**Product**
A flying-wing camera aircraft with an electric propeller, together with its compressed-air launcher.

**Who needs it and why**
Survey, search and border teams work from a vehicle, with no runway. Two people must launch the aircraft, watch live video, take still pictures and get it back undamaged.

**Flight**
- 3 hours in the air on one charge.
- 1.5 kg of payload in all.
- The video camera turns all round and looks from the horizon to straight down. The still camera looks straight down.

**Launch**
- At least 17 m/s when the aircraft leaves the launcher.
- The crew's own pump, with its gauge, fills it to 11 bar. It must be safe at 14 bar.
- No single action may fire a charged launcher.
- The launcher stays where it was put during a launch.

**Landing**
- In a small clearing, sinking at no more than 5 m/s.
- The camera must not take the landing blow.
- If the main supply fails in the air, the aircraft must still come down slowly.

**Transport and handling**
- Span no more than 2.5 m.
- The vehicle's load bay takes an aircraft 1.1 m wide and a launcher 1.8 m long, both packed for the road.
- Aircraft and launcher together: no more than 28 kg.
- Setting up and changing the battery need no tools.

**Environment**
Grass, sand or snow; strong sun; light rain.

**Business**
- 100 sets a year.
- A middle-priced professional product: cost matters, but not above reliability. Avoid tooling that 100 sets cannot repay.

# The design

**What three hours ask of the wing**

A battery of 22.2 V and 25 Ah holds 555 Wh, so three hours allow 185 W. Electronics take about 20 W. At 60% drive efficiency some 99 W reach the air, which at 18 m/s is 5.5 N of drag for a 6.5 kg aircraft.

Span settles most of that. With 2.28 m the induced drag is about 1.5 N; with 1.5 m it would be 3.5 N, leaving only 2 N for skin, fins and camera. I take 2.28 m and about 0.55 m² of wing. At 19 m/s that needs a lift coefficient of 64 / (0.5 × 1.2 × 19² × 0.55) = 0.54, which a tailless wing can hold.

The motor sits at the tail, which leaves the nose to the camera. It gives 0.7 N m at 7,000 rpm, or 510 W, ample for climbing. The blades fold and cannot turn on the rail, so the motor starts after launch.

**Getting 1,600 J out of a hand-filled tube**

The aircraft and a pusher of about 2 kg need ½ × 8.5 × 17² = 1,230 J, plus 36 J of lift up the slope. A 40 mm piston at 11 bar over 0.9 m gives at most 1,250 J before any pressure drop, so it misses. A 52 mm piston starts with 2,330 N. As the air expands from 5.8 to 7.7 litres it does about 1,670 J, and the aircraft leaves at about 19 m/s.

A separate tank would need a hose. At full speed the piston swallows 0.04 m³/s, which is 200 m/s through a 16 mm bore. So the reservoir is the room between the cylinder and the 110 mm lower tube, with four 16 mm inlets to a 28 mm port at the cylinder's end.

The lower tube is 6061-T6 with a 2.5 mm wall, bored to 2.3 mm at the seals. At 14 bar the hoop stress is 1.4 × 105.4 / (2 × 2.3) = 32 MPa. It is never welded; lugs and hinge collar go on a separate middle tube with a 4 mm wall.

**Holding and releasing the shot**

Cocked, the piston's tail plugs the port, so the catch holds 616 mm² × 1.1 = 680 N and not 2,330 N. The tooth is an arc about its pivot, so opening it only overcomes friction: 680 × 0.12 × 27 / 54 = 41 N, and about 50 N with the spring. A safety pin blocks the catch until it is drawn.

**Keeping the pusher straight**

The aircraft sits well above the rod and pitches the pusher with about 300 N m. Two pairs of rollers, 280 mm apart, take it as 1,070 N a pair: one pair under the lips of the slit, one on the tube's crown. The upper rail is an extrusion with lips 4 mm thick and a rib along each. Plain tube has no such ribs, and a single die is a modest tool. Acetal rings hold the slit tube round.

Two polyurethane buffers in a row absorb 2,100 J. The pusher brings ½ × 2 × 19² = 360 J, or about 1,600 J if someone fires at 11 bar without an aircraft.

**Landing on its back**

A belly landing needs a run-out and puts the blow on the camera ball and the fins, since they hang below the belly. An upright descent by parachute also lands on them. I hang the aircraft upside down from an eye in the launch hook, under the centre of gravity. A 2.6 m² toroidal canopy gives √(2 × 64 / (1.2 × 2.6 × 2.2)) = 4.3 m/s.

Stopping from that on a bare skin would hurt everything inside. A blower therefore fills an airbag, which lifts the battery lid off its snaps. The bag blows off at 7 kPa over 300 × 360 mm, so it pushes with 756 N: about 12 g.

**Folding both halves**

Wing panels that come off would mean loose parts and plugs at every set-up. Hinged panels keep their leads connected. The pin is on top; a ring screw 58 mm inboard draws a tongue up. At 12 g a 0.55 kg panel brings about 18 N m, or 310 N in the M5 screw. Folded, the tongues are the widest points, 983 mm across.

The launcher folds sideways at 1,570 mm. A quick-release pin locks it, and the legs swing forward along the rail.

**Skins, frames and prints for 100 sets**

Injection tools for skins this size cannot be repaid, and laminating costs hours per set. The skins are vacuum-formed 1.4 mm ABS, which needs draw and routed openings. The main spars and the floor are laser-cut aluminium; ribs and rear spars are plywood. The keels and the longest ribs slot into the spars, so that they locate themselves. Curved small parts are sintered PA12, without tools. The body's fold fittings, the motor housing, the reservoir's plugs and the piston are milled or turned aluminium.

The launch hook is 3 mm hardened stainless steel. It brings 6.5 × 274 = 1,780 N on to the floor. On 3 mm of aluminium alone that would be 198 MPa of bearing pressure, and 252 MPa at 14 bar, which is about its yield. A 3 mm doubler, cut from the same sheet and glued under the floor, halves that to 99 and 126 MPa.

**Moving surfaces and camera**

- **Elevons:** at 34 m/s and full deflection each needs about 690 Pa × 0.0106 m² × 0.029 m × 0.4 = 0.085 N m; the servo gives 0.4 N m. Sun grows the 365 mm print by 0.9 mm, so it is located at its horn and has a 3 mm gap at the tip.
- **Tilt:** a 0.25 kg ball 10 mm out of balance needs 0.025 N m; the motor gives 0.04.
- **Pan:** reaching 300°/s in 0.1 s needs about 0.03 N m; the motor gives 0.08. A 40 × 52 mm bearing takes the launch load off it.

Motors, servos, battery, radio, autopilot, cameras, parachute and airbag are bought.

**Wires and a dead battery**

Motor leads run to the tail through a duct that keeps them off the turning bell. Video goes by coaxial cable through the slip ring to the radio, and each fin holds an aerial. Servo leads cross the folds with slack. A silicone hose joins the air probe to the autopilot.

Five 5 F cells in series hold ½ × 1 × (11.6² − 7.6²) = 38 J. About 30 J of that is usable. The autopilot's supply and a stalled latch servo draw 10 W, so it lasts nearly 3 s, long enough to open the door.

**Assembly and service**

Frames and spar go into the lower skin, then the camera head, then the upper skin. Boards and radio enter through the lid opening. Three ring screws free the tail lid and the airbag tray, which lifts out with its lid; the battery lies below under two straps. The wing servos drop out with their covers once fairing and pushrod are off. On the launcher, pusher, buffers and catch go into the middle tube from the front; the reservoir is put together and screwed on behind, and the foot's screws then hold its rear plug.

**Check against the brief**

- **3 hours:** missed by the sum. At a glide ratio of 13 a 6.5 kg aircraft takes 3 × (6.5 × 9.81 / 13 × 18 / 0.6 + 20) = 501 Wh. Cells of 4.4 Ah would hold only 488 Wh; those of 5 Ah hold 22.2 × 25 = 555 Wh, which leaves 54 Wh for the climb and for excess weight. But with the missing payload three hours at that ratio take 3 × (7.4 × 9.81 / 13 × 18 / 0.6 + 20) = 563 Wh. The body must take six more such cells: 666 Wh, of which 7.8 kg needs 590 by the same sum; the glide ratio has to be flown.
- **Payload 1.5 kg:** missed as built. The cameras and their head weigh about 0.6 kg, and the floor has no free place for the other 0.9 kg. Nor can the head take it: all 1.5 kg at the ball's centre would bring 1.5 × 274 × 0.0565 = 23 N m at launch, and the pan bearing's housing is made for 4 N m. The body needs a bay for the 0.9 kg near the centre of gravity; at 7.8 kg, with the six extra cells, endurance, launch and landing must be worked out again.
- **Camera view:** missed to the rear, where belly and hook cut into the horizon. A ball low enough to clear them would hit the rail; would the buyer accept turning the aircraft to look astern? Met ahead and downward, with endless pan and tilt to 15° past vertical. The still camera looks down through the belly: met.
- **17 m/s:** to be tested; 19 m/s calculated as built. At 7.8 kg it falls to 19 × √(8.5 / 9.8) = 17.7 m/s, where the wing needs a lift coefficient of 0.74; whether it holds that must be checked.
- **14 bar:** missed by the buffers. An empty shot brings up to (1,670 + 190) × 15 / 12 − 190 = 2,135 J, where 190 J go into the outside air; they absorb 2,100 J. A stronger pair must go in, with rod and front head worked out for that blow. The rest is to be tested. The screws at each end of the reservoir bear on a relieved 1.8 mm wall with 12,200 / (8 × 6 × 1.8) = 141 MPa. A tube with a 2 mm wall, relieved to 1.3 mm, would take 12,400 / (8 × 6 × 1.3) = 200 MPa, which leaves too little margin. The floor and its doubler take 126 MPa at the launch hook, and a rail window's corner is estimated at 150 MPa under roller load.
- **No single action fires it:** missed as built. It takes pin, then lanyard, only if the pin is put in before filling; left out, one pull fires. A spring must push the pin home whenever its own cord is let go. Still to be worked out are a guide that keeps the pin captive over its 45 mm of travel, clear of the folded rail, and a way for the cord back to the crew, clear of the wing.
- **Launcher stays put:** missed, since nothing in the set pegs or weights the foot. The shot pushes it back with 2.3 kN, which its teeth must hold. Stopping the pusher gives 38 N s, which slides it about half a metre; an empty shot moves it much further. A ratchet strap must hold the foot hard against a wheel of the parked vehicle, and has to be worked out for an empty shot. The model below still lacks this strap, the pin's spring, the stronger buffers, the payload's bay, the six extra cells and the seals or shields against rain; all six must be in before any set is released, and so must the blower's own battery unless the buyer accepts a hard landing.
- **Sink rate 5 m/s:** to be tested; 4.3 m/s calculated as built, 4.7 m/s at 7.8 kg.
- **Small clearing:** not shown. The bag fills in 9 s, so the parachute must open at least 9 × 4.7 = 42 m up; the wind's drift from there has to be worked out.
- **Camera spared:** to be tested; it lands uppermost.
- **Supply failure:** to be tested. The parachute opens, but the blower has no power, so that landing is hard. It needs 36 W × 9 s = 324 J from a small battery of its own, unless the buyer accepts damage in that case, which is still to be asked.
- **Span:** met, 2.28 m against 2.5 m.
- **Folded sizes:** met. The aircraft is 0.98 m wide, against 1.1 m; the launcher is 1.63 m long with the pusher drawn back, against 1.8 m.
- **28 kg:** to be weighed and tested. The budget is 22.1 kg, but a first sum of the pieces comes to about 25.4 kg. The missing payload adds 0.9 kg and the six cells 0.4 kg, which makes almost 27 kg without the strap, the stronger buffers and the other small additions. The excess in the aircraft costs endurance.
- **No tools:** met. Ring screws, pins and straps need none, and each wire stay of the legs has a snap hook near the foot that opens by hand; its crimped loops alone would need a tool. Driving pegs for the foot would need a mallet.
- **Sun, rain and ground:** to be tested. Cooling air enters round the camera ball, and rain can follow it, so the boards and plugs in its path must first be sealed or shielded.
- **100 sets, middle price:** not costed; a priced parts list must come before release. Only the rail die and forming moulds are dedicated tools.
- **Two people, live video:** not shown. Set-up by two has to be tried and the radio's range worked out; the crew's receiver and screen aren't in the model.

design.py (build123d, millimetres) builds the pieces and their assembly, and ends with product, the parts list, where each made piece names the folder of its shop programs. Its other words: bodies: what moves as one, the first standing still; joins: how the copies of a body hold; joints: a tree, each at 0 in the pose drawn; stops: copies that meet at the end of a range; loops: pins that close a linkage; springs: their two ends; cables: drawn only; order: each copy with the way it comes from, and how far; show: about six seconds of the product at work; beside: lies by the product; yearly: how many are made in a year; spec: the ratings, loads, sizes and flows of such a product; drives: what moves each axis; tools: tool points with their payload; balances: it walks, flies, swims or balances. Part 1 of 5:

FILE: design.py
"""Flying-wing camera aircraft on its compressed-air launcher."""

import math
import re
from bisect import bisect
from functools import cache

from build123d import *


# ================================================================ shared sizes and features
BOND = 0.2  # glue line; a tough, elastic glue wherever plastic meets metal
PITCHES = {2: 0.4, 2.5: 0.45, 3: 0.5, 4: 0.7, 5: 0.8, 6: 1.0, 8: 1.25, 9.73: 0.907, 12: 0.75}
G18 = 9.73  # G1/8 air port, ISO 228
CLEAR = {2: 2.4, 2.2: 2.5, 2.5: 2.9, 3: 3.4, 4: 4.5, 5: 5.5, 6: 6.6, 8: 8.2}
TAPPING_PILOT, BOX_PILOT = 1.7, 3.5
X, Y, Z = Vector(1, 0, 0), Vector(0, 1, 0), Vector(0, 0, 1)
SIDES = (1, -1)  # right, left


def sin(angle):
    return math.sin(math.radians(angle))


def cos(angle):
    return math.cos(math.radians(angle))


def tan(angle):
    return math.tan(math.radians(angle))


def outline(*corners):
    """A face through corners (u, v) or (u, v, radius)."""
    points, ends, edges = [Vector(*c[:2]) for c in corners], [], []
    for k, corner in enumerate(corners):
        p = points[k]
        if len(corner) == 2:
            ends.append((p, p))
            continue
        a, b = (points[k - 1] - p).normalized(), (points[(k + 1) % len(points)] - p).normalized()
        half, r = a.get_angle(b) / 2, corner[2]
        ends.append((p + a * (r / tan(half)), p + b * (r / tan(half))))
        edges.append(Edge.make_three_point_arc(ends[-1][0], p + (a + b).normalized() * (r / sin(half) - r), ends[-1][1]))
    edges += [Edge.make_line(ends[k - 1][1], ends[k][0]) for k in range(len(ends)) if (ends[k - 1][1] - ends[k][0]).length > 1e-6]
    face = Face(Wire.combine(edges)[0])
    return face if face.normal_at().Z > 0 else -face


def pad(u0, u1, v0, v1, r=0):
    """A rectangle between its edges."""
    return outline(*[(u, v, r) if r else (u, v) for u, v in ((u0, v0), (u1, v0), (u1, v1), (u0, v1))])


def symmetric(*right):
    """An outline from the corners of its right half."""
    return outline(*right, *[(-c[0], *c[1:]) for c in reversed(right)])


def block(x0, x1, y0, y1, z0, z1):
    return Solid.make_box(x1 - x0, y1 - y0, z1 - z0, Plane((x0, y0, z0)))


def rod(at, along, d, length):
    return Solid.make_cylinder(d / 2, length, Plane(origin=at, z_dir=along))


def lathe_section(outside, inside=()):
    """Half section about Y from (diameter, y) corners, both in rising y; without a bore it closes on the axis."""
    inside = inside or [(0, outside[0][1]), (0, outside[-1][1])]
    corners = [(d / 2, y) for d, y in [*outside, *reversed(inside)]]
    return outline(*[c for k, c in enumerate(corners) if c != corners[k - 1]])


def hole(at, along, d, depth, tap=0, ream=False, sink=0):
    """A drilled hole, depth to the shoulder of the point. tap: depth of a thread of size d. sink: diameter of a countersink."""
    return {"at": Vector(at), "along": Vector(along).normalized(), "d": d, "depth": depth, "tap": tap, "ream": ream, "sink": sink}


def core_size(h):
    """The drill for a hole: under a thread, under a reamer, or its own size."""
    return round((h["d"] - (PITCHES[h["d"]] if h["tap"] else 0.2 if h["ream"] else 0)) * 20) / 20


def drill(holes):
    """Cuts holes from the piece being built."""
    tools = []
    for h in holes:
        r, core, full = h["d"] / 2, core_size(h) / 2, h["tap"] or h["depth"] - 0.5 * h["ream"]
        mouth = [(h["sink"] / 2, -1), (h["sink"] / 2, 0), (r, h["sink"] / 2 - r)] if h["sink"] else [(r, -1)]
        step = [(r, full), (core, full)] if core < r else []
        section = outline((0, -1), *mouth, *step, (core, h["depth"]), (0, h["depth"] + core / tan(59)))
        tools.append(Plane(origin=h["at"], z_dir=h["along"]).location * Rot(90, 0, 0) * Solid.revolve(section, 360, Axis.Y))
    add(tools, mode=Mode.SUBTRACT)


def ray(angle):
    """Square to the rail: 0 is right, 90 up."""
    return Vector(cos(angle), 0, sin(angle))


def radial(angles, y, r, d, depth, **more):
    return [hole(ray(a) * r + Y * y, -ray(a), d, depth, **more) for a in angles]


def round_corners(sketch, r, near):
    """Fillets the corners of the sketch being built that lie closest to the points near."""
    fillet([min(sketch.vertices(), key=lambda v: math.dist((v.X, v.Y), p)) for p in near], r)


def fold(t, origin, turn, angle, leaf):
    """Bend and flange of sheet t thick, inside radius t, on the base's edge at origin; turned by turn, +y leads outward."""
    width = max(v.X for v in leaf.vertices() if abs(v.Y) < 1e-6)
    place, axis = Pos(*origin) * Rot(0, 0, turn), Axis((0, 0, 2 * t), (1, 0, 0))
    bend = Solid.revolve(Plane.XZ * pad(-width, width, 0, t), angle, axis)
    return [place * bend, place * Solid.extrude(leaf, Z * t).rotate(axis, angle)]


# ================================================================ standard parts
HEADS = {"ISO4762": {2: (3.8, 2), 3: (5.5, 3), 4: (7, 4), 5: (8.5, 5), 8: (13, 8)}, "ISO7380": {2.5: (4.7, 1.4), 3: (5.7, 1.65), 4: (7.6, 2.2), 5: (9.5, 2.75), 6: (10.5, 3.3), 8: (14, 4.4)},
         "ISO10642": {3: (6.72, 1.86)}, "TAPPING": {2.2: (4.2, 1.8), 4.2: (8, 3.5)}}
NUTS = {"ISO4032": {3: (5.5, 2.4)}, "ISO10511": {3: (5.5, 4), 4: (7, 5), 5: (8, 6.2), 8: (13, 9.2)}}


@cache
def make_standard(name):
    """Screws, nuts, washers, dowels, inserts and O-rings by their standard's name."""
    kind, size = name.split()
    d, length = ([float(n) for n in re.findall(r"[\d.]+", size)] + [0])[:2]
    with BuildPart() as part:
        if kind in HEADS:
            across, high = HEADS[kind][d]
            head = {"ISO4762": [(d / 2, 0), (across / 2, 0), (across / 2, high), (0, high)], "ISO10642": [(d / 2, -high), (across / 2, 0), (0, 0)]}.get(
                kind, [(d / 2, 0), (across / 2, 0), (across / 2, 0.3 * high), (0.4 * across, 0.6 * high), (0.25 * across, high), (0, high)])
            revolve(Plane.XZ * outline((0, -length), (0.38 * d, -length), (d / 2, 0.12 * d - length), *head), Axis.Z)
            with BuildSketch(Plane.XY.offset(head[-1][1])):
                RegularPolygon(0.35 * d, 6)
            extrude(amount=-0.55 * high, mode=Mode.SUBTRACT)
        elif kind in NUTS:
            flats, high = NUTS[kind][d]
            with BuildSketch():
                RegularPolygon(flats / 2, 6, major_radius=False)
                Circle(d / 2, mode=Mode.SUBTRACT)
            extrude(amount=high)
        elif kind == "ORING":
            Torus((d + length) / 2, length / 2)
        else:
            bore, across, z0, z1 = {"ISO2338": (0, d, 0, length), "ISO4026": (0, d, -length, 0), "INSERT": (d, d + 1, -length, 0), "DIN137": (d + 0.4, 2 * d, 0, 0.5)}[kind]
            revolve(Plane.XZ * pad(bore / 2, across / 2, z0, z1), Axis.Z)
    return part.part


def make_ring(bore, across, width):
    with BuildPart() as ring:
        revolve(Plane.XZ * pad(bore / 2, across / 2, 0, width), Axis.Z)
    return ring.part


# ================================================================ launcher
# Rail frame: y along the rail from the teeth of the foot, z square to it, origin on the tube's axis.
SLOPE, AXIS_HEIGHT = 28.5, 56
TUBE_D, TUBE_WALL, MIDDLE_WALL, UPPER_WALL = 110, 2.5, 4, 3
TUBE_R, TUBE_BORE, MIDDLE_BORE, UPPER_BORE = TUBE_D / 2, TUBE_D - 2 * TUBE_WALL, TUBE_D - 2 * MIDDLE_WALL, TUBE_D - 2 * UPPER_WALL
HEAD_D, GUIDE_D = MIDDLE_BORE - 0.8, UPPER_BORE - 0.4  # both slide into unbored tube
TUBE_START, JOINT_Y, FOLD_Y, RAIL_END = 110, 1125, 1570, 3110
SLOT_W, SLOT_START = 8, 1512
BORE_DROP, LIP_RIB_W, LIP_RIB_Z = 1, 4, 41  # the upper rail's bore lies low, so that its lips are 4 thick, and each lip has a rib along the slit
WINDOW_H, WINDOW_L, WINDOW_R, WINDOW_PITCH, WINDOW_Y = 56, 272, 12, 347, 2126
WINDOWS = [WINDOW_Y + k * WINDOW_PITCH for k in range(3)]  # rear ends
FIRST_WINDOW = 1743, 1975  # the rollers press hardest here, so it is shorter, and round at its rear end too
SIDE_HOLE_D, SIDE_HOLES = 4, (2005, 2083, 2430, 2777)
AIR_Y, AIR_Z, AIR_PITCH = 1363, 144, 4  # where the aircraft sits

# Air drive, 1.1 MPa. The room between lower tube and cylinder is the reservoir, 5.8 litres. Cocked, the piston's tail plugs the port,
# so the catch holds only 680 N. Once the tail is out, 2330 N act on the piston; it leaves the cylinder at 19 m/s, and the air blows off before the buffer is met.
CORD, GROOVE_W, GROOVE_DEPTH = 3, 4, 2.5  # O-rings
LAND_D, LAND_L, RELIEF_L, LEAD_IN = 105.4, 47, 22, 3  # the seals' lands; the bore is relieved over the screw holes, so that the rings pass them unsqueezed
RELIEF_D = LAND_D + 2 * (CORD - GROOVE_DEPTH)
PLUG_D, PLUG_BACK_D = LAND_D - 0.2, RELIEF_D - 0.2
PLUG_L, PLUG_SCREW, PLUG_SEAL, PLUG_ANGLES, POCKET_D, POCKET_DEPTH = 45, 15, 32, range(0, 360, 45), 60, 26
PORT_D, INLET_D, INLET_Y, BOSS_SHOULDER, BOSS_SEAL, BOSS_END = 28, 16, 54, 64, 74, 82
BULKHEAD_STEP, BULKHEAD_L, BULKHEAD_VALVE, SEAT_DEPTH, BULKHEAD_BORE = 41, 68, 56, 20, 70
BULKHEAD_Y, BULKHEAD_SEAL, BULKHEAD_SCREWS = JOINT_Y - BULKHEAD_STEP, BULKHEAD_STEP - PLUG_SEAL, (BULKHEAD_STEP - PLUG_SCREW, BULKHEAD_STEP + PLUG_SCREW)
BULKHEAD_ANGLES = [22.5 + a for a in PLUG_ANGLES]
JOINT_BORE, JOINT_DEPTH = 105, BULKHEAD_L - BULKHEAD_STEP + 1  # the middle tube's seat on the bulkhead
CYLINDER_D, CYLINDER_BORE, CYLINDER_START, CYLINDER_END = 56, 52, TUBE_START + BOSS_SHOULDER + 0.5, BULKHEAD_Y + SEAT_DEPTH
SEAT_D = CYLINDER_D + 0.2
EXHAUST_D, EXHAUST_ROWS, EXHAUST_ANGLES = 11, range(1164, 1244, 16), (220, 245, 295)
HEAD_Y, HEAD_L, HEAD_LIP, BUSH_D = 1410, 35, 4, 32
HEAD_FRONT, HEAD_SCREWS = HEAD_Y + HEAD_L, {10: (0, 180), 24: (0, 180, 225, 315)}  # row: angles
OVERTRAVEL = 2  # behind the catch
PISTON_Y, PISTON_L, PISTON_D, PISTON_BAND, TAIL_L, TAIL_SEAL = TUBE_START + BOSS_END + OVERTRAVEL, 24, CYLINDER_BORE - 0.6, 15, 20, -12
ROD_D, ROD_BORE, ROD_START, ROD_END = 25, 20, PISTON_Y + PISTON_L, 1340
SPIGOT_L, SPIGOT_PINS, PIN_D = 35, (10, 25), 6
BUFFER_D, BUFFER_L, BUFFER_BORE, BUFFER_PLATE_D, BUFFER_PLATE_T = 80, 120, ROD_D + 2, 84, 10
BUFFERS = [HEAD_Y - k * BUFFER_L for k in (1, 2)]
STROKE = BUFFERS[-1] - BUFFER_PLATE_T - ROD_START
BLADE_T, BLADE_REAR, BLADE_NECK, BLADE_FRONT, BLADE_TOP, BLADE_PINS, FORK_END = 5, 1498, 1520, 1560, 90, (1458, 1540), 1554
TANG_REAR, TANG_H = 1449, 20
CATCH_Y, CATCH_Z, CATCH_R, CATCH_T, CATCH_BITE, CATCH_OPEN, CATCH_PIN = 1483, -23, 27, 6, 4, 14, 8
CATCH_SCREW_X, CATCH_SCREW_Z, CATCH_BLOCK_W, CATCH_BLOCK_L, CATCH_HEEL = 11, -35, 36, 49, 9
CATCH_EYE, CATCH_STOP, CATCH_STOP_D = (54, -10), (-14, -3), 4  # from the pivot: the lanyard's eye, and the pin that the tail rests on
GROMMET_Y, GROMMET_ANGLES, GROMMET_D = CATCH_Y + CATCH_EYE[0] - 3, (281, 259), 8
SPRING_D, SPRING_WIRE, SPRING_Z, SPRING_L, SPRING_FREE = 6.5, 0.9, -37, CATCH_Y - CATCH_HEEL - HEAD_FRONT, 35
SAFETY_Y, SAFETY_Z, SAFETY_D, SAFETY_HEAD = 1522, -42.2, 6, 43
CRADLE_REAR, CRADLE_FRONT, CRADLE_W, CRADLE_T, CRADLE_TOP, CRADLE_HEM = 1350, 1630, 56, 2, 95.5, 59
SLIDER_REAR, SLIDER_L, SLIDER_W, SLIDER_FLOOR, SLIDER_H = 1500, 125, 10, TUBE_R + 0.1, 36
SPACER_D, SPACER_BORE, TAIL_SPACER_L = 10, 6, (CRADLE_W - BLADE_T) / 2 - CRADLE_T
SPACER_L = TAIL_SPACER_L - SLIDER_W
CRADLE_BOLTS, CRADLE_BOLT_Z = (1376, 1515, 1545), 75
# Two pairs of rollers, 280 apart, take the 300 N m with which the aircraft pitches the pusher: one under the slit's lips, one on the crown
AXLES = {"Lip tyre": (1577, 33.5), "Crown tyre": (1297, 67)}  # y, z
ROLLER_BEARING, ROLLER_SPACER, TYRE_LIP = (8, 22, 7), 10, 2  # 608
ROLLER_X = BLADE_T / 2 + ROLLER_SPACER
PAD_X, PAD_W, PAD_L, PADS = 19, 11, 24, {"Rear pad": (CRADLE_BOLTS[0], 8), "Front pad": (1614, 3)}  # the front ones lie under the path of the tail
NOSE_END, NOSE_TOP, NOSE_H = 1580, 83, 10  # the blade's nose, in the launch hook's notch
GUIDE_L, GUIDE_CONE, GUIDE_ANGLES, GUIDE_SLOT, GUIDE_RECESS, GUIDE_WEB = 18, 32, (45, 135, 225, 315), 10, 72, 6
GUIDES = [WINDOW_Y + WINDOW_L + 2 + k * WINDOW_PITCH for k in range(-1, 3)]

FOOT_T, FOOT_W, FOOT_TEETH, FOOT_ANGLE, FOOT_H = 4, 178, 27, 65, 92
FOOT_FACE_Y = FOOT_TEETH + 2 * FOOT_T * sin(FOOT_ANGLE) + (AXIS_HEIGHT - 2 * FOOT_T * (1 - cos(FOOT_ANGLE))) / tan(FOOT_ANGLE)
SOCKET_D, SOCKET_WALL, SOCKET_END = 116, 2.9, 140
TAB_T, TAB_L, TAB_ANGLES = 2, 24, (0, 180, 270)
BOX_REAR, BOX_L, BOX_TOP, BOX_T, BOX_HEM, BOX_SCREWS = 1058, 200, 105, 1.5, -8, (1165, 1240)
BOX_W, BOX_Y, LABEL_T = TUBE_D + 0.2 + 2 * BOX_T, BOX_REAR + BOX_L / 2, 0.8
RESTS, REST_L, REST_H, REST_T, REST_BRIDGE, REST_SCREW = (1188, 1424), 76, 20, 20, 44, (15, 12)
ANCHOR_Y, ANCHOR_EYE = 2066, (-22, 20)
COLLAR_R, COLLAR_L, COLLAR_GAP, KNUCKLE_X, KNUCKLE_R, KNUCKLE_IN, KNUCKLE_OUT = 60, 25, 24, 75, 10, 10, 22
SEAT_R = TUBE_R + 0.1
LEG_X, LEG_Y, LEG_Z, LEG_SPLAY, LEG_D, LEG_WALL = 71, 1637, -67, 37.5, 28, 1.5
LEG_L = (LEG_Z + AXIS_HEIGHT + LEG_Y * tan(SLOPE)) / cos(LEG_SPLAY) - 1.5  # the point stands on the floor
TONGUE_T, FORK_SLOT, FORK_FLATS, FORK_NOSE, FORK_L, LEG_SPIGOT, TIP_L, STAY_EYE = 10, 10.7, 24, 13, 55, 40, 36, 22
EYE_AT, EYE_SPAN, EYE_WIRE, EYE_REACH, BAND_D, BAND_L = 308, 20, 3, 40, 32, 36
DECK_HALF, DECK_TOP, DECK_ANGLES, DECK_JOINT, DECK_WALL = 57, 54.5, (17, 67), 1900, 1.5
DECKS = {"Rear deck": (1287, FOLD_Y - COLLAR_L - 6), "Middle deck": (FOLD_Y + COLLAR_L + 6, DECK_JOINT), "Nose deck": (DECK_JOINT, 2190)}
GRIP_AT, GRIP_HEADING, GRIP_L, GRIP_H = (-78, 519), 60, 130, 36


def rail_to_air(y, z):
    return (y - AIR_Y) * cos(AIR_PITCH) + (z - AIR_Z) * sin(AIR_PITCH), (z - AIR_Z) * cos(AIR_PITCH) - (y - AIR_Y) * sin(AIR_PITCH)


def across_rail(ys, z, half, d, **more):
    return [hole((half, y, z), -X, d, 2 * half + 2, **more) for y in ys]


def sawn_tube(d, bore, y0, y1):
    revolve(pad(bore / 2, d / 2, y0, y1), Axis.Y)


WALL_HOLE = 5
TUBE_MOUTH = [(RELIEF_D + 0.6, 0), (RELIEF_D, 1), (RELIEF_D, RELIEF_L), (LAND_D, RELIEF_L + LEAD_IN), (LAND_D, LAND_L - 1), (TUBE_BORE, LAND_L)]  # diameter, depth from either end
LOWER_TUBE_HOLES = [*radial(PLUG_ANGLES, TUBE_START + PLUG_SCREW, TUBE_R, CLEAR[6], WALL_HOLE), *radial(BULKHEAD_ANGLES, BULKHEAD_Y + BULKHEAD_SCREWS[0], TUBE_R, CLEAR[6], WALL_HOLE)]


def both_ends(corners, y0, y1):
    """A tube's profile from (diameter, depth) corners at one end."""
    return [(d, y0 + depth) for d, depth in corners] + [(d, y1 - depth) for d, depth in reversed(corners)]


def make_lower_tube():
    """The reservoir's wall: bored at both ends, and never welded."""
    with BuildPart() as tube:
        revolve(lathe_section([(TUBE_D, TUBE_START), (TUBE_D, JOINT_Y)], both_ends(TUBE_MOUTH, TUBE_START, JOINT_Y)), Axis.Y)
        drill(LOWER_TUBE_HOLES)
    return tube.part


MIDDLE_TUBE_HOLES = [
    *radial(BULKHEAD_ANGLES, BULKHEAD_Y + BULKHEAD_SCREWS[1], TUBE_R, CLEAR[6], WALL_HOLE), *radial([90], BULKHEAD_Y + BULKHEAD_VALVE, TUBE_R, 18, WALL_HOLE),
    *[h for y in EXHAUST_ROWS for h in radial(EXHAUST_ANGLES, y, TUBE_R, EXHAUST_D, WALL_HOLE)], *[h for y in BOX_SCREWS for h in radial((0, 180), y, TUBE_R, BOX_PILOT, WALL_HOLE)],
    *[h for y, angles in HEAD_SCREWS.items() for h in radial(angles, HEAD_Y + y, TUBE_R, CLEAR[6], WALL_HOLE)],
    *radial(GROMMET_ANGLES, GROMMET_Y, TUBE_R, GROMMET_D, WALL_HOLE), *[hole((s * SAFETY_HEAD, SAFETY_Y, SAFETY_Z), -X * s, SAFETY_D + 0.2, 22) for s in SIDES]]


TUBE_SEAM, SEAM_ROOT = (1361, 1362), TUBE_D - 0.6  # a plain ring
JOINT_SEAT = [(JOINT_BORE, JOINT_Y), (JOINT_BORE, JOINT_Y + JOINT_DEPTH), (MIDDLE_BORE, JOINT_Y + JOINT_DEPTH + LEAD_IN)]


def make_middle_tube():
    """Houses buffer and catch, and takes all the welds; the spent air leaves by its underside.
    Its wall is thick because the crown rollers run off its slotted end, which the collar's weld softens."""
    with BuildPart() as tube:
        revolve(lathe_section([(TUBE_D, JOINT_Y), (TUBE_D, FOLD_Y)], [*JOINT_SEAT, (MIDDLE_BORE, FOLD_Y)]), Axis.Y)
        revolve(pad(SEAM_ROOT / 2, TUBE_D, *TUBE_SEAM), Axis.Y, mode=Mode.SUBTRACT)
        with BuildSketch(Plane.XY.offset(TUBE_R)):
            add(pad(-SLOT_W / 2, SLOT_W / 2, SLOT_START, FOLD_Y + SLOT_W, SLOT_W / 2))
        extrude(amount=-WALL_HOLE, mode=Mode.SUBTRACT)
        drill(MIDDLE_TUBE_HOLES)
    return tube.part


def window(y):
    h = WINDOW_H / 2
    return outline((y, -h, WINDOW_R), (y + WINDOW_L, -h, h), (y + WINDOW_L, h, h), (y, h, WINDOW_R))


def first_window():
    return pad(*FIRST_WINDOW, -WINDOW_H / 2, WINDOW_H / 2, WINDOW_H / 2)


UPPER_RAIL_HOLES = [*[h for y in GUIDES for h in radial(GUIDE_ANGLES, y + GUIDE_L / 2, TUBE_R, CLEAR[4], WALL_HOLE)], *[h for y in SIDE_HOLES for h in radial((0, 180), y, TUBE_R, SIDE_HOLE_D, WALL_HOLE)]]
SLIT_BRIDGE = 2.5


def rail_section():
    """As extruded: a bridge still closes the slit."""
    half, top = SLOT_W / 2 + LIP_RIB_W, UPPER_BORE / 2 - BORE_DROP
    with BuildSketch() as section:
        Circle(TUBE_R)
        with Locations((0, -BORE_DROP)):
            Circle(UPPER_BORE / 2, mode=Mode.SUBTRACT)
        add(outline((-half, LIP_RIB_Z, 1), (half, LIP_RIB_Z, 1), (half, top + 1), (-half, top + 1)))
        add(pad(-SLOT_W / 2, SLOT_W / 2, 0, TUBE_R - SLIT_BRIDGE, 1), mode=Mode.SUBTRACT)
        round_corners(section, 2, [(s * half, top) for s in SIDES])
        round_corners(section, 1, [(s * SLOT_W / 2, LIP_RIB_Z) for s in SIDES])
    return section.face()


def make_upper_rail():
    """At 1.4 MPa the rollers lift the lips beside a window by 1.9, with 105 MPa in the ribs and 150 MPa at the window's corner."""
    with BuildPart() as rail:
        extrude(Plane.XZ.offset(-FOLD_Y) * rail_section(), amount=RAIL_END - FOLD_Y, dir=Y)
        add(block(-SLOT_W / 2, SLOT_W / 2, FOLD_Y, RAIL_END, 0, TUBE_D), mode=Mode.SUBTRACT)
        with BuildSketch(Plane.YZ):
            add([first_window(), *[window(y) for y in WINDOWS]])
        extrude(amount=TUBE_D, both=True, mode=Mode.SUBTRACT)
        drill(UPPER_RAIL_HOLES)
    return rail.part


CYLINDER_MOUTH = [(CYLINDER_D - 1, 0), (CYLINDER_D, 2)], [(CYLINDER_BORE + 1, 0), (CYLINDER_BORE, 2)]  # lead-ins of 14 degrees, outside and inside


def make_cylinder():
    with BuildPart() as cylinder:
        revolve(lathe_section(*[both_ends(side, CYLINDER_START, CYLINDER_END) for side in CYLINDER_MOUTH]), Axis.Y)
    return cylinder.part


def chamfered(d, y0, y1, c=1.0):
    return [(d - 2 * c, y0), (d, y0 + c), (d, y1 - c), (d - 2 * c, y1)]


def bored(d, y0, y1, c=0.5):
    return chamfered(d, y0, y1, -c)[:1] + [(d, y0 + c), (d, y1 - c), (d + 2 * c, y1)]


def seal_groove(root, y, inside=False):
    """Cuts an O-ring groove whose floor has the diameter root."""
    radii = (root / 2 - GROOVE_DEPTH - 1, root / 2) if inside else (root / 2, root / 2 + GROOVE_DEPTH + 1)
    revolve(pad(*radii, y - GROOVE_W / 2, y + GROOVE_W / 2), Axis.Y, mode=Mode.SUBTRACT)


PLUG_ROOT, BOSS_ROOT, TAIL_ROOT, SLEEVE_ROOT = LAND_D - 2 * GROOVE_DEPTH, CYLINDER_BORE - 2 * GROOVE_DEPTH, PORT_D - 2 * GROOVE_DEPTH, CYLINDER_D + 2 * GROOVE_DEPTH
FILL_Z, BOSS_D, PLUG_CONE, THREAD_FLOOR = 15, CYLINDER_BORE - 0.2, RELIEF_L - 0.5, 41
REAR_PLUG = ([*chamfered(PLUG_BACK_D, 0, 0)[:2], (PLUG_BACK_D, PLUG_CONE), (PLUG_D, PLUG_CONE + LEAD_IN), *chamfered(PLUG_D, 0, PLUG_L)[2:],
              (CYLINDER_D, PLUG_L), (CYLINDER_D, BOSS_SHOULDER), (BOSS_D, BOSS_SHOULDER), *chamfered(BOSS_D, 0, BOSS_END)[2:]],
             [(POCKET_D + 2, 0), (POCKET_D, 1), (POCKET_D, POCKET_DEPTH), (0, POCKET_DEPTH), (0, PLUG_L - 1), (PORT_D, PLUG_L - 1), (PORT_D, BOSS_END - LEAD_IN), (PORT_D + 2, BOSS_END)])
REAR_PLUG_HOLES = [*radial(PLUG_ANGLES, PLUG_SCREW, PLUG_BACK_D / 2, 6, 19, tap=16), *radial((0, 90, 180, 270), INLET_Y, CYLINDER_D / 2, INLET_D, 17),
                   hole((0, POCKET_DEPTH, FILL_Z), Y, G18, INLET_Y - POCKET_DEPTH - 4, tap=11)]


def make_rear_plug():
    """Its boss carries the cylinder, and leads the air by four inlets to the port that the piston's tail plugs."""
    with BuildPart() as plug:
        revolve(lathe_section(*REAR_PLUG), Axis.Y)
        seal_groove(PLUG_ROOT, PLUG_SEAL)
        seal_groove(BOSS_ROOT, BOSS_SEAL)
        drill(REAR_PLUG_HOLES)
    return plug.part


JOINT_D, THROAT_D = JOINT_BORE - 0.4, CYLINDER_BORE + 0.6
BULKHEAD = ([*chamfered(PLUG_D, 0, 0)[:2], (PLUG_D, BULKHEAD_STEP - PLUG_CONE - LEAD_IN), (PLUG_BACK_D, BULKHEAD_STEP - PLUG_CONE), (PLUG_BACK_D, BULKHEAD_STEP),
             (JOINT_D, BULKHEAD_STEP), *chamfered(JOINT_D, 0, BULKHEAD_L)[2:]],
            [(SEAT_D + 2, 0), (SEAT_D, 1), (SEAT_D, SEAT_DEPTH), (THROAT_D, SEAT_DEPTH), (THROAT_D, SEAT_DEPTH + 2), (THROAT_D + 8, SEAT_DEPTH + 10), (BULKHEAD_BORE, SEAT_DEPTH + 10),
             (BULKHEAD_BORE, BULKHEAD_L - 1), (BULKHEAD_BORE + 2, BULKHEAD_L)])
BULKHEAD_HOLES = [*[h for y, d in zip(BULKHEAD_SCREWS, (PLUG_BACK_D, JOINT_D)) for h in radial(BULKHEAD_ANGLES, y, d / 2, 6, d / 2 - THREAD_FLOOR + 2.5, tap=d / 2 - THREAD_FLOOR)],
                  hole((0, 0, 41), Y, 6, BULKHEAD_VALVE), *radial([90], BULKHEAD_VALVE, JOINT_D / 2, G18, 11.5, tap=9)]


def make_bulkhead():  # closes the reservoir, joins the two tubes and carries the relief valve; its cone leads the piston back into the cylinder
    with BuildPart() as bulkhead:
        revolve(lathe_section(*BULKHEAD), Axis.Y)
        seal_groove(PLUG_ROOT, BULKHEAD_SEAL)
        seal_groove(SLEEVE_ROOT, BULKHEAD_SEAL, inside=True)
        drill(BULKHEAD_HOLES)
    return bulkhead.part


BUSH_L = HEAD_L - HEAD_LIP
FRONT_HEAD = chamfered(HEAD_D, 0, HEAD_L), [(BUSH_D + 1, 0), (BUSH_D, 0.5), (BUSH_D, BUSH_L), (ROD_D + 2, BUSH_L), (ROD_D + 2, HEAD_L)]
FRONT_HEAD_HOLES = [*[h for y, angles in HEAD_SCREWS.items() for h in radial(angles, y, HEAD_D / 2, 6, 19, tap=15.5)],
                    *[hole(ray(a) * 40 + Y * HEAD_L, -Y, 16, HEAD_L + 1) for a in (30, 70, 110, 150)],
                    *[hole((s * CATCH_SCREW_X, HEAD_L, CATCH_SCREW_Z), -Y, 5, 16, tap=13) for s in SIDES]]


def make_front_head():  # takes the buffer's 9 kN, or 22 kN from a shot without the aircraft; the bush is shut in between its lip and the buffer
    with BuildPart() as head:
        revolve(lathe_section(*FRONT_HEAD), Axis.Y)
        drill(FRONT_HEAD_HOLES)
    return head.part


ROD_BUSH = chamfered(BUSH_D + 0.08, 0, BUSH_L, 0.5), bored(ROD_D + 0.3, 0, BUSH_L)


def make_rod_bush():
    with BuildPart() as bush:
        revolve(lathe_section(*ROD_BUSH), Axis.Y)
    return bush.part


def make_buffer_plate():  # spreads the piston's blow over the buffer
    return make_ring(BUFFER_BORE, BUFFER_PLATE_D, BUFFER_PLATE_T)


SPIGOT_D, TAIL_D, STEM_END = ROD_BORE - 0.2, PORT_D - 0.2, 3 - TAIL_L
BAND_SEAT_D, BAND_SEAT = 46, [(PISTON_L + s * (PISTON_BAND + 0.2)) / 2 for s in (-1, 1)]
PISTON = [*chamfered(TAIL_ROOT, STEM_END, 0, 0.4)[:2], (TAIL_ROOT, BAND_SEAT[0]), *chamfered(BAND_SEAT_D, BAND_SEAT[0], 0, 0.6)[:2], (BAND_SEAT_D, BAND_SEAT[1]), (PISTON_D, BAND_SEAT[1]),
          *chamfered(PISTON_D, 0, PISTON_L)[2:], (SPIGOT_D, PISTON_L), *chamfered(SPIGOT_D, 0, PISTON_L + SPIGOT_L)[2:]], ()
PISTON_HOLES = [hole(Y * STEM_END, Y, 5, 14, tap=11), *across_rail([PISTON_L + y for y in SPIGOT_PINS], 0, SPIGOT_D / 2, PIN_D, ream=True)]


def make_piston():  # runs on a guide band; what little passes the band in a shot does no harm, and cocked, only its tail has to seal
    with BuildPart() as piston:
        revolve(lathe_section(*PISTON), Axis.Y)
        drill(PISTON_HOLES)
    return piston.part


BAND = chamfered(CYLINDER_BORE - 0.2, 0, PISTON_BAND, 0.4), bored(BAND_SEAT_D - 0.08, 0, PISTON_BAND, 0.3)


def make_piston_band():  # a closed ring, pressed on and shut in between the piston's flange and the seal collar, so it stays on when the piston leaves the cylinder
    with BuildPart() as band:
        revolve(lathe_section(*BAND), Axis.Y)
    return band.part


# The tail's O-ring leaves its port under pressure, so collar and cap hold it in a dovetail, 82% filled, whose mouth is narrower than the cord.
DOVETAIL_MOUTH, DOVETAIL_ANGLE, SEAL_VENT_D = 2.5, 24, 1
DOVETAIL_LIP, DOVETAIL_ROOT = DOVETAIL_MOUTH / 2, DOVETAIL_MOUTH / 2 + (TAIL_D - TAIL_ROOT) / 2 * tan(DOVETAIL_ANGLE)
SEAL_COLLAR = ([(TAIL_D, TAIL_SEAL + DOVETAIL_LIP), (TAIL_D, 0), *chamfered(PISTON_D, 0, 0)[:2], (PISTON_D, BAND_SEAT[0])],
               [(TAIL_D - 0.4, TAIL_SEAL + DOVETAIL_LIP), (TAIL_ROOT - 0.05, TAIL_SEAL + DOVETAIL_ROOT), *bored(TAIL_ROOT - 0.05, 0, BAND_SEAT[0], 0.8)[2:]])
SEAL_VENTS = radial((90, 270), TAIL_SEAL + DOVETAIL_ROOT + 0.2, TAIL_D / 2, SEAL_VENT_D, 3)
SEAL_CAP = ([*chamfered(TAIL_D, -TAIL_L, 0)[:2], (TAIL_D, TAIL_SEAL - DOVETAIL_LIP)],
            [(CLEAR[5], -TAIL_L), (CLEAR[5], STEM_END), (TAIL_ROOT + 0.05, STEM_END), (TAIL_ROOT + 0.05, TAIL_SEAL - DOVETAIL_ROOT), (TAIL_D - 0.4, TAIL_SEAL - DOVETAIL_LIP)])


def make_seal_collar():  # the air and the stop both press it onto the piston; its vents let the air out from under the O-ring
    with BuildPart() as collar:
        revolve(lathe_section(*SEAL_COLLAR), Axis.Y)
        drill(SEAL_VENTS)
    return collar.part


def make_seal_cap():
    with BuildPart() as cap:
        revolve(lathe_section(*SEAL_CAP), Axis.Y)
    return cap.part


ROD_PINS = [ROD_START + y for y in SPIGOT_PINS] + [ROD_END - y for y in SPIGOT_PINS]
ROD_HOLES = across_rail(ROD_PINS, 0, ROD_D / 2, PIN_D, ream=True)


def make_pusher_rod():
    with BuildPart() as tube:
        sawn_tube(ROD_D, ROD_BORE, ROD_START, ROD_END)
        drill(ROD_HOLES)
    return tube.part


ROD_FORK = [*chamfered(SPIGOT_D, -SPIGOT_L, 0)[:2], (SPIGOT_D, 0), *chamfered(ROD_D, 0, 0, 0.3)[:2], (ROD_D, FORK_END - ROD_END - 8), (ROD_D - 6, FORK_END - ROD_END)], ()
ROD_FORK_HOLES = [*across_rail([-y for y in SPIGOT_PINS], 0, SPIGOT_D / 2, PIN_D, ream=True), *across_rail([y - ROD_END for y in BLADE_PINS], 0, ROD_D / 2, PIN_D, ream=True)]
BLADE_SLOT = BLADE_T + 0.2


def make_rod_fork():
    """When the buffer stops it, the head pitches onto the sliders' tips and bends the rod ahead of the guide ring. This solid shank reaches back to that ring,
    so the spigot is spared. A shot without the aircraft puts 320 N m and 350 MPa on the prongs and 180 MPa on the spigot."""
    with BuildPart() as fork:
        revolve(lathe_section(*ROD_FORK), Axis.Y)
        with BuildSketch():
            add(pad(-BLADE_SLOT / 2, BLADE_SLOT / 2, TANG_REAR - ROD_END - 3, FORK_END - ROD_END + BLADE_SLOT, BLADE_SLOT / 2))
        extrude(amount=ROD_D, both=True, mode=Mode.SUBTRACT)
        drill(ROD_FORK_HOLES)
    return fork.part


AXLE_D = ROLLER_BEARING[0]
BLADE_HOLES = [hole((y - CATCH_Y, z, BLADE_T), -Z, d + 0.1, BLADE_T + 2) for y, z, d in [*[(y, 0, PIN_D) for y in BLADE_PINS], *[(*at, AXLE_D) for at in AXLES.values()]]]


def make_pusher_blade():
    """From the catch's pivot forward, and up from the rod's axis: a tang in the fork, a lug below for the catch, an eye ahead for the lip rollers,
    a nose above for the launch hook, and a spine back to the crown rollers."""
    (eye, eye_z), (tail, tail_z), lug, belly, boss = *AXLES.values(), CATCH_Z - CATCH_BITE, 1 - ROD_D / 2, 10
    corners = [(BLADE_REAR, lug, 2), (CATCH_Y + CATCH_R - 1, lug), (CATCH_Y + CATCH_R - 1, belly, 2), (BLADE_FRONT - 12, belly, 3), (BLADE_FRONT, 0, 3),
               (eye + boss, eye_z - boss, 8), (eye + boss, LIP_RIB_Z - 0.5, 7), (BLADE_FRONT, LIP_RIB_Z - 0.5, 4),
               (BLADE_FRONT, NOSE_TOP - NOSE_H, 1.5), (NOSE_END, NOSE_TOP - NOSE_H, 1.5), (NOSE_END, NOSE_TOP, 1.5), (BLADE_FRONT, NOSE_TOP, 1.5), (BLADE_FRONT, BLADE_TOP, 3),
               (BLADE_REAR, BLADE_TOP), (CRADLE_BOLTS[0], CRADLE_BOLT_Z + 8), (tail - boss, tail_z + 8, 7), (tail - boss, tail_z - 8, 7), (BLADE_NECK, tail_z - 5, 6),
               (BLADE_NECK, 30, 10), (BLADE_REAR, TANG_H / 2, 12), (TANG_REAR, TANG_H / 2, 6), (TANG_REAR, -TANG_H / 2, 6), (BLADE_REAR, -TANG_H / 2, 3)]
    with BuildPart() as blade:
        with BuildSketch():
            add(outline(*[(y - CATCH_Y, *rest) for y, *rest in corners]))
            with BuildSketch(mode=Mode.ADD):
                with Locations((0, CATCH_Z)):
                    Circle(CATCH_R)
                add(pad(CATCH_R - 5, CATCH_R + 1, lug, belly + 1), mode=Mode.INTERSECT)
            with Locations([(y - CATCH_Y, CRADLE_BOLT_Z) for y in CRADLE_BOLTS]):
                Circle(CLEAR[5] / 2, mode=Mode.SUBTRACT)
        extrude(amount=BLADE_T)
        drill(BLADE_HOLES)
    return blade.part


TYRE_W, TYRE_SEAT, TYRE_BORE = ROLLER_BEARING[2] + TYRE_LIP, ROLLER_BEARING[1] - 0.08, 19.5
# the radius of its track, and from the rail's middle to its wide end and its lip; the slope of the track presses the lip on the bearing
TRACKS = {"Lip tyre": (UPPER_BORE / 2 - 0.3, ROLLER_X, ROLLER_X + TYRE_W), "Crown tyre": (TUBE_R + 0.05, ROLLER_X + ROLLER_BEARING[2], ROLLER_X - TYRE_LIP)}
TRACK_DROP = {"Lip tyre": BORE_DROP, "Crown tyre": 0}
TYRE_INSIDE = [(TYRE_SEAT + 0.8, 0), (TYRE_SEAT, 0.4), (TYRE_SEAT, ROLLER_BEARING[2]), (TYRE_BORE, ROLLER_BEARING[2]), (TYRE_BORE, TYRE_W)]


def tread(name, y):
    """The tyre's radius at y from its wide end: it follows the tube's curve."""
    r, wide, lip = TRACKS[name]
    return abs(math.sqrt(r * r - (wide + (lip - wide) * y / TYRE_W) ** 2) - TRACK_DROP[name] - AXLES[name][1])


def make_tyre(name):
    with BuildPart() as tyre:
        with BuildSketch():
            with BuildLine():
                arc = ThreePointArc(*[(tread(name, y), y) for y in (0, TYRE_W / 2, TYRE_W)])
                Polyline(arc @ 0, *[(d / 2, y) for d, y in TYRE_INSIDE], arc @ 1)
            make_face()
        revolve(axis=Axis.Y)
    return tyre.part


CLIP_ROOT, CLIP_D, CLIP_T, CLIP_X, AXLE_END = 7, 14, 0.9, ROLLER_X + ROLLER_BEARING[2] + 0.15, 22.5  # DIN 6799
AXLE, CLIP_GROOVE = (chamfered(AXLE_D, -AXLE_END, AXLE_END, 0.4), ()), CLIP_T + 0.05


def make_roller_axle():
    with BuildPart() as axle:
        revolve(lathe_section(*AXLE), Axis.Y)
        revolve([pad(CLIP_ROOT / 2, AXLE_D, *sorted((s * CLIP_X, s * (CLIP_X + CLIP_GROOVE)))) for s in SIDES], Axis.Y, mode=Mode.SUBTRACT)
    return axle.part


def make_clip():
    with BuildPart() as clip:
        with BuildSketch():
            Circle(CLIP_D / 2)
            Circle(CLIP_ROOT / 2, mode=Mode.SUBTRACT)
            add(pad(0, CLIP_D, -0.42 * CLIP_ROOT, 0.42 * CLIP_ROOT), mode=Mode.SUBTRACT)
        extrude(amount=CLIP_T)
    return clip.part


CATCH_HOLES = [hole((0, 0, CATCH_T), -Z, CATCH_PIN + 0.15, CATCH_T + 2, ream=True), *[hole((*CATCH_EYE, z), way, 4, CATCH_T - 2, sink=6.5) for z, way in ((CATCH_T, -Z), (0, Z))]]


def make_catch():
    """About its pivot: the tooth's face is an arc round it, so the air's push neither opens nor jams it.
    With the pusher gone its tail rests on the stop pin, so that the ramp stands ready to let the lug back in."""
    tail, rest = CATCH_STOP[0] - 3.5, CATCH_STOP[1] + CATCH_STOP_D / 2
    with BuildPart() as catch:
        with BuildSketch():
            add(outline((-CATCH_HEEL, -18, 2), (2, -18, 3), (10, -16, 6), (SAFETY_Y + SAFETY_D / 2 - CATCH_Y, -16), (61, -14, 4), (61, -6, 3), (CATCH_R + 7, 0, 4), (11, 0), (9, 9, 8), (-5, 9, 8),
                        (tail, rest + 4, 1.5), (tail, rest, 0.5), (-CATCH_HEEL, rest, 1)))
            with BuildSketch(mode=Mode.SUBTRACT):
                Circle(CATCH_R + 0.05)
                add(pad(11, 2 * CATCH_R, -CATCH_BITE - 0.1, CATCH_R), mode=Mode.INTERSECT)
        extrude(amount=CATCH_T)
        drill(CATCH_HOLES)
    return catch.part


CATCH_BLOCK_Z, CATCH_SLOT, CATCH_SLOT_END = (-43, -14), CATCH_T + 0.3, CATCH_Y - HEAD_FRONT + CATCH_STOP[0] - 5
CATCH_BLOCK_HOLES = [*[hole((s * CATCH_SCREW_X, 0, CATCH_SCREW_Z), Y, CLEAR[5], CATCH_BLOCK_L + 1) for s in SIDES], hole((0, 0, SPRING_Z), Y, SPRING_D + 0.7, SPRING_L + 1),
                     *across_rail([CATCH_Y - HEAD_FRONT], CATCH_Z, CATCH_BLOCK_W / 2, CATCH_PIN, ream=True),
                     *across_rail([CATCH_Y - HEAD_FRONT + CATCH_STOP[0]], CATCH_Z + CATCH_STOP[1], CATCH_BLOCK_W / 2, CATCH_STOP_D, ream=True)]


def make_catch_block():
    with BuildPart() as body:
        with BuildSketch(Plane.XZ):
            add(pad(-CATCH_BLOCK_W / 2, CATCH_BLOCK_W / 2, *CATCH_BLOCK_Z, 2))
        extrude(amount=-CATCH_BLOCK_L)
        add(block(-CATCH_SLOT / 2, CATCH_SLOT / 2, CATCH_SLOT_END, CATCH_BLOCK_L, *CATCH_BLOCK_Z), mode=Mode.SUBTRACT)
        drill(CATCH_BLOCK_HOLES)
    return body.part


def knobbed_pin(d, length):
    return [(d - 2, -length), (d, -length + 2), (d, 0), *chamfered(d + 8, 0, 14)], ()


SAFETY_PIN, LOCK_PIN = knobbed_pin(SAFETY_D, 85), knobbed_pin(8, 50)
PIN_WAIST = (8, 4, 10)  # diameter, from, to: the fingers' hold


def make_knobbed_pin(shape):
    with BuildPart() as pin:
        revolve(lathe_section(*shape), Axis.Y)
        revolve(pad(PIN_WAIST[0] / 2, PIN_WAIST[0] * 2, *PIN_WAIST[1:]), Axis.Y, mode=Mode.SUBTRACT)
    return pin.part


def cradle_blank():
    """The web, outside down, and its flanges as (edge, turn, angle, leaf)."""
    half, length, leg, y = CRADLE_W / 2 - 2 * CRADLE_T, CRADLE_FRONT - CRADLE_REAR, CRADLE_TOP - CRADLE_HEM - 2 * CRADLE_T, (CRADLE_REAR + CRADLE_FRONT) / 2
    with BuildSketch() as web:
        Rectangle(2 * half, length)
        add(pad(-3, 3, BLADE_FRONT - y - 5, length, 3), mode=Mode.SUBTRACT)
    flanges = []
    for s in SIDES:
        with BuildSketch() as leaf:
            add(symmetric((length / 2, 0), (length / 2, leg, 10)))
            with Locations([(s * (y - at), CRADLE_TOP - CRADLE_BOLT_Z - 2 * CRADLE_T) for at in CRADLE_BOLTS]):
                Circle(CLEAR[5] / 2, mode=Mode.SUBTRACT)
        flanges.append(((s * half, 0), -90 * s, 90, leaf.face()))
    return web.face(), flanges


def make_folded(t, base, flanges):
    with BuildPart() as sheet:
        extrude(base, amount=t, dir=Z)
        for flange in flanges:
            add(fold(t, *flange))
    return sheet.part


SLIDER_HOLES = across_rail([y - SLIDER_REAR for y in CRADLE_BOLTS[1:]], CRADLE_BOLT_Z - SLIDER_FLOOR, SLIDER_W / 2, CLEAR[5])


def make_slider():  # carries the aircraft's weight on the crown of the tube until the shot
    with BuildPart() as slider:
        with BuildSketch(Plane.XZ):
            add(pad(-SLIDER_W / 2, SLIDER_W / 2, 0, SLIDER_H, 1))
        extrude(amount=-SLIDER_L)
        drill(SLIDER_HOLES)
    return slider.part


def make_cradle_spacer(length):
    with BuildPart() as spacer:
        sawn_tube(SPACER_D, SPACER_BORE, 0, length)
    return spacer.part


def make_grommet():
    shank = MIDDLE_WALL + 1
    with BuildPart() as grommet:
        revolve(Plane.XZ * lathe_section([(GROMMET_D - 0.1, -shank), (GROMMET_D - 0.1, 0), (11, 0), (11, 1.5)], bored(4, -shank, 1.5, 1.4)), Axis.Z)
    return grommet.part


def make_cradle():
    return make_folded(CRADLE_T, *cradle_blank())


def make_catch_spring():
    return make_ring(SPRING_D - 2 * SPRING_WIRE, SPRING_D, SPRING_L)


def make_pad(name):
    with BuildPart() as rubber:
        with BuildSketch():
            RectangleRounded(PAD_W, PAD_L, 3)
        extrude(amount=PADS[name][1])
    return rubber.part


GUIDE_BLANK_D = GUIDE_D + 2 * BORE_DROP + 0.4
GUIDE = ([(32, -GUIDE_CONE), (64, 0), *chamfered(GUIDE_BLANK_D, 0, GUIDE_L, 3)],
         [(30, -GUIDE_CONE), (ROD_D + 1, 8 - GUIDE_CONE), (ROD_D + 1, GUIDE_WEB - 1), (ROD_D + 3, GUIDE_WEB), (GUIDE_RECESS, GUIDE_WEB), (GUIDE_RECESS, GUIDE_L)])
GUIDE_HOLES = [h for a in GUIDE_ANGLES for h in radial([a], GUIDE_L / 2, GUIDE_D / 2 - BORE_DROP * sin(a), 4, 12.5, tap=11)]
GUIDE_FLOOR = CATCH_Z - CATCH_BITE - GUIDE_SLOT / 2 - 1
ROLLER_ROOM, ROLLER_ROOM_FLOOR = AXLE_END + 1.5, 17

def make_guide_ring():
    """Holds the slit rail round, and leads the rod in at its cone. Its rim lies as low as the rail's bore."""
    with BuildPart() as ring:
        revolve(lathe_section(*GUIDE), Axis.Y)
        add(rod((0, -GUIDE_CONE, -BORE_DROP), Y, GUIDE_D, GUIDE_CONE + GUIDE_L), mode=Mode.INTERSECT)
        with BuildSketch(Plane.XZ):
            add([pad(-GUIDE_SLOT / 2, GUIDE_SLOT / 2, GUIDE_FLOOR, TUBE_R + 10, GUIDE_SLOT / 2), pad(-ROLLER_ROOM, ROLLER_ROOM, ROLLER_ROOM_FLOOR, TUBE_D, 5.5)])
        extrude(amount=2 * GUIDE_CONE, both=True, mode=Mode.SUBTRACT)
        drill(GUIDE_HOLES)
    return ring.part


def foot_blank():
    with BuildSketch() as teeth:
        add(symmetric((FOOT_W / 2, 0, 2), (FOOT_W / 2, FOOT_TEETH)))
        with GridLocations(54, 0, 3, 1):
            Circle(17, mode=Mode.SUBTRACT)
    return teeth.face(), [((0, FOOT_TEETH), 0, FOOT_ANGLE, symmetric((FOOT_W / 2, 0), (FOOT_W / 2 - 2, FOOT_H, 14)))]


def make_foot():
    return make_folded(FOOT_T, *foot_blank())


SOCKET_HOLES = radial([a for a in PLUG_ANGLES if a != 90], TUBE_START + PLUG_SCREW, SOCKET_D / 2, CLEAR[6], 6)
SOCKET_SIDE = [(20, -44), (44, -44, 8), (84, -62), (SOCKET_END + 2, -62), (SOCKET_END + 2, 51, 16), (114, 51, 14), (92, 33, 16), (20, 27)]


def make_foot_socket():
    """Two cheeks from one tube, open on top for the filling valve."""
    with BuildPart() as socket:
        sawn_tube(SOCKET_D, SOCKET_D - 2 * SOCKET_WALL, 0, SOCKET_END)
        split(bisect_by=Plane(origin=(0, FOOT_FACE_Y, 0), z_dir=(0, sin(FOOT_ANGLE), -cos(FOOT_ANGLE))))
        with BuildSketch(Plane.YZ):
            add(outline(*SOCKET_SIDE))
        extrude(amount=SOCKET_D, both=True, mode=Mode.INTERSECT)
        drill(SOCKET_HOLES)
    return socket.part


def make_eye_tab():
    with BuildPart() as tab:
        with BuildSketch():
            SlotCenterPoint((TAB_L / 2, 0), (0, 0), 15)
            with Locations((0, 0), (TAB_L, 0)):
                Circle(CLEAR[6] / 2, mode=Mode.SUBTRACT)
        extrude(amount=TAB_T)
    return tab.part


VALVE_OUT, VALVE_H = POCKET_DEPTH + 28, 64


def make_filling_valve():  # G1/8 elbow; pressing its upright stem vents the reservoir
    stem = Vector(0, sin(SLOPE) - 0.15, cos(SLOPE)).normalized()
    with BuildPart() as valve:
        revolve(lathe_section([(16, -VALVE_OUT - 8), (16, 0), (G18, 0), (G18, 8)]), Axis.Y)
        revolve(Plane(origin=(0, -VALVE_OUT, 0), x_dir=X, z_dir=X.cross(stem)) * lathe_section([(14, 0), (14, 26), (8, 46), (8, VALVE_H - 11), (11, VALVE_H - 10), (11, VALVE_H - 2), (7, VALVE_H)]),
                Axis((0, -VALVE_OUT, 0), stem))
    return valve.part


def make_relief_valve():  # G1/8
    with BuildPart() as valve:
        revolve(Plane.XZ * lathe_section([(G18, -7), (G18, 0), (16, 0), (16, 10), (13, 10), (13, 30), (10, 32)]), Axis.Z)
    return valve.part


def box_blank():
    half, reach, axis = BOX_W / 2 - 2 * BOX_T, BOX_L / 2 - 2 * BOX_T, BOX_TOP - 2 * BOX_T
    with BuildSketch() as end:
        add(symmetric((half - 0.5, 0), (half - 0.5, axis - 28, 1.5)))
        with Locations((0, axis)):
            Circle(TUBE_R + 0.5, mode=Mode.SUBTRACT)
    flanges = [((0, s * reach), 90 - 90 * s, 90, end.face()) for s in SIDES]
    for s in SIDES:
        with BuildSketch() as side:
            add(symmetric((reach - 0.5, 0), (reach - 0.5, axis - BOX_HEM, 4)))
            with Locations([(s * (BOX_Y - y), axis) for y in BOX_SCREWS]):
                Circle(CLEAR[4] / 2, mode=Mode.SUBTRACT)
        flanges.append(((s * half, 0), -90 * s, 90, side.face()))
    return pad(-half, half, -reach, reach), flanges


def make_valve_box():
    return make_folded(BOX_T, *box_blank())


def make_label_plate():
    with BuildPart() as plate:
        with BuildSketch():
            RectangleRounded(BOX_W - 16, BOX_L - 16, 2)
        extrude(amount=LABEL_T)
    return plate.part


LUG_FOOT = 7
ANCHOR_HOLES = [hole((*ANCHOR_EYE, REST_T), -Z, 10, REST_T + 1)]
LUG_HOLES = [hole((s * REST_SCREW[0], REST_SCREW[1], 0), Z, 4, 12, tap=10) for s in SIDES]


def make_strap_lug():
    """Along the rail and down from the tube: a bridge for the carrying strap, and two screws for its end."""
    with BuildPart() as lug:
        with BuildSketch():
            add(symmetric((REST_L / 2, 0), (REST_L / 2, LUG_FOOT, 4), (REST_BRIDGE / 2, LUG_FOOT, 1.5), (REST_BRIDGE / 2, REST_H, 8)))
            add(pad(-14, 14, -5, 5, 3), mode=Mode.SUBTRACT)
        extrude(amount=REST_T)
        drill(LUG_HOLES)
    return lug.part


def make_cord_anchor():
    with BuildPart() as anchor:
        with BuildSketch():
            add(outline((-56, 0), (60, 0), (60, LUG_FOOT, 3), (14, LUG_FOOT, 2), (10, 32, 3), (-36, 32, 6), (-39, LUG_FOOT, 2), (-56, LUG_FOOT, 3)))
        extrude(amount=REST_T)
        drill(ANCHOR_HOLES)
    return anchor.part


COLLAR_HOLES = [hole((s * KNUCKLE_X, 0, KNUCKLE_OUT), -Z, CLEAR[8], 2 * KNUCKLE_OUT + 1) for s in SIDES]
COLLAR_LUGS = {"lower": [(KNUCKLE_IN + 0.2, KNUCKLE_OUT), (-KNUCKLE_OUT, -KNUCKLE_IN - 0.2)], "upper": [(-KNUCKLE_IN, KNUCKLE_IN)]}


def make_collar(half):
    """Its face is y = 0. The left knuckles are the hinge, the right ones take the lock pin; folded, the upper hinge lug's heel meets the lower collar."""
    lugs, end, heel = COLLAR_LUGS[half], KNUCKLE_X + KNUCKLE_R, 2 * KNUCKLE_X - COLLAR_R
    with BuildPart() as collar:
        with BuildSketch(Plane.XZ) as ring:
            Circle(COLLAR_R)
            add([pad(-end, end, *z) for z in lugs])
            if half == "upper":
                add(outline((end, -KNUCKLE_IN), (heel, -4), (heel, 4), (end, KNUCKLE_IN)))
            round_corners(ring, 4.5, [(s * math.sqrt(COLLAR_R ** 2 - z ** 2), z) for s in SIDES for lug in lugs for z in lug])
            Circle(SEAT_R, mode=Mode.SUBTRACT)
            add(pad(-COLLAR_GAP, COLLAR_GAP, 0, TUBE_D), mode=Mode.SUBTRACT)
        extrude(amount=COLLAR_L)
        add([rod((s * KNUCKLE_X, 0, z0), Z, 2 * KNUCKLE_R, z1 - z0) for s in SIDES for z0, z1 in lugs])
        drill(COLLAR_HOLES)
    return collar.part
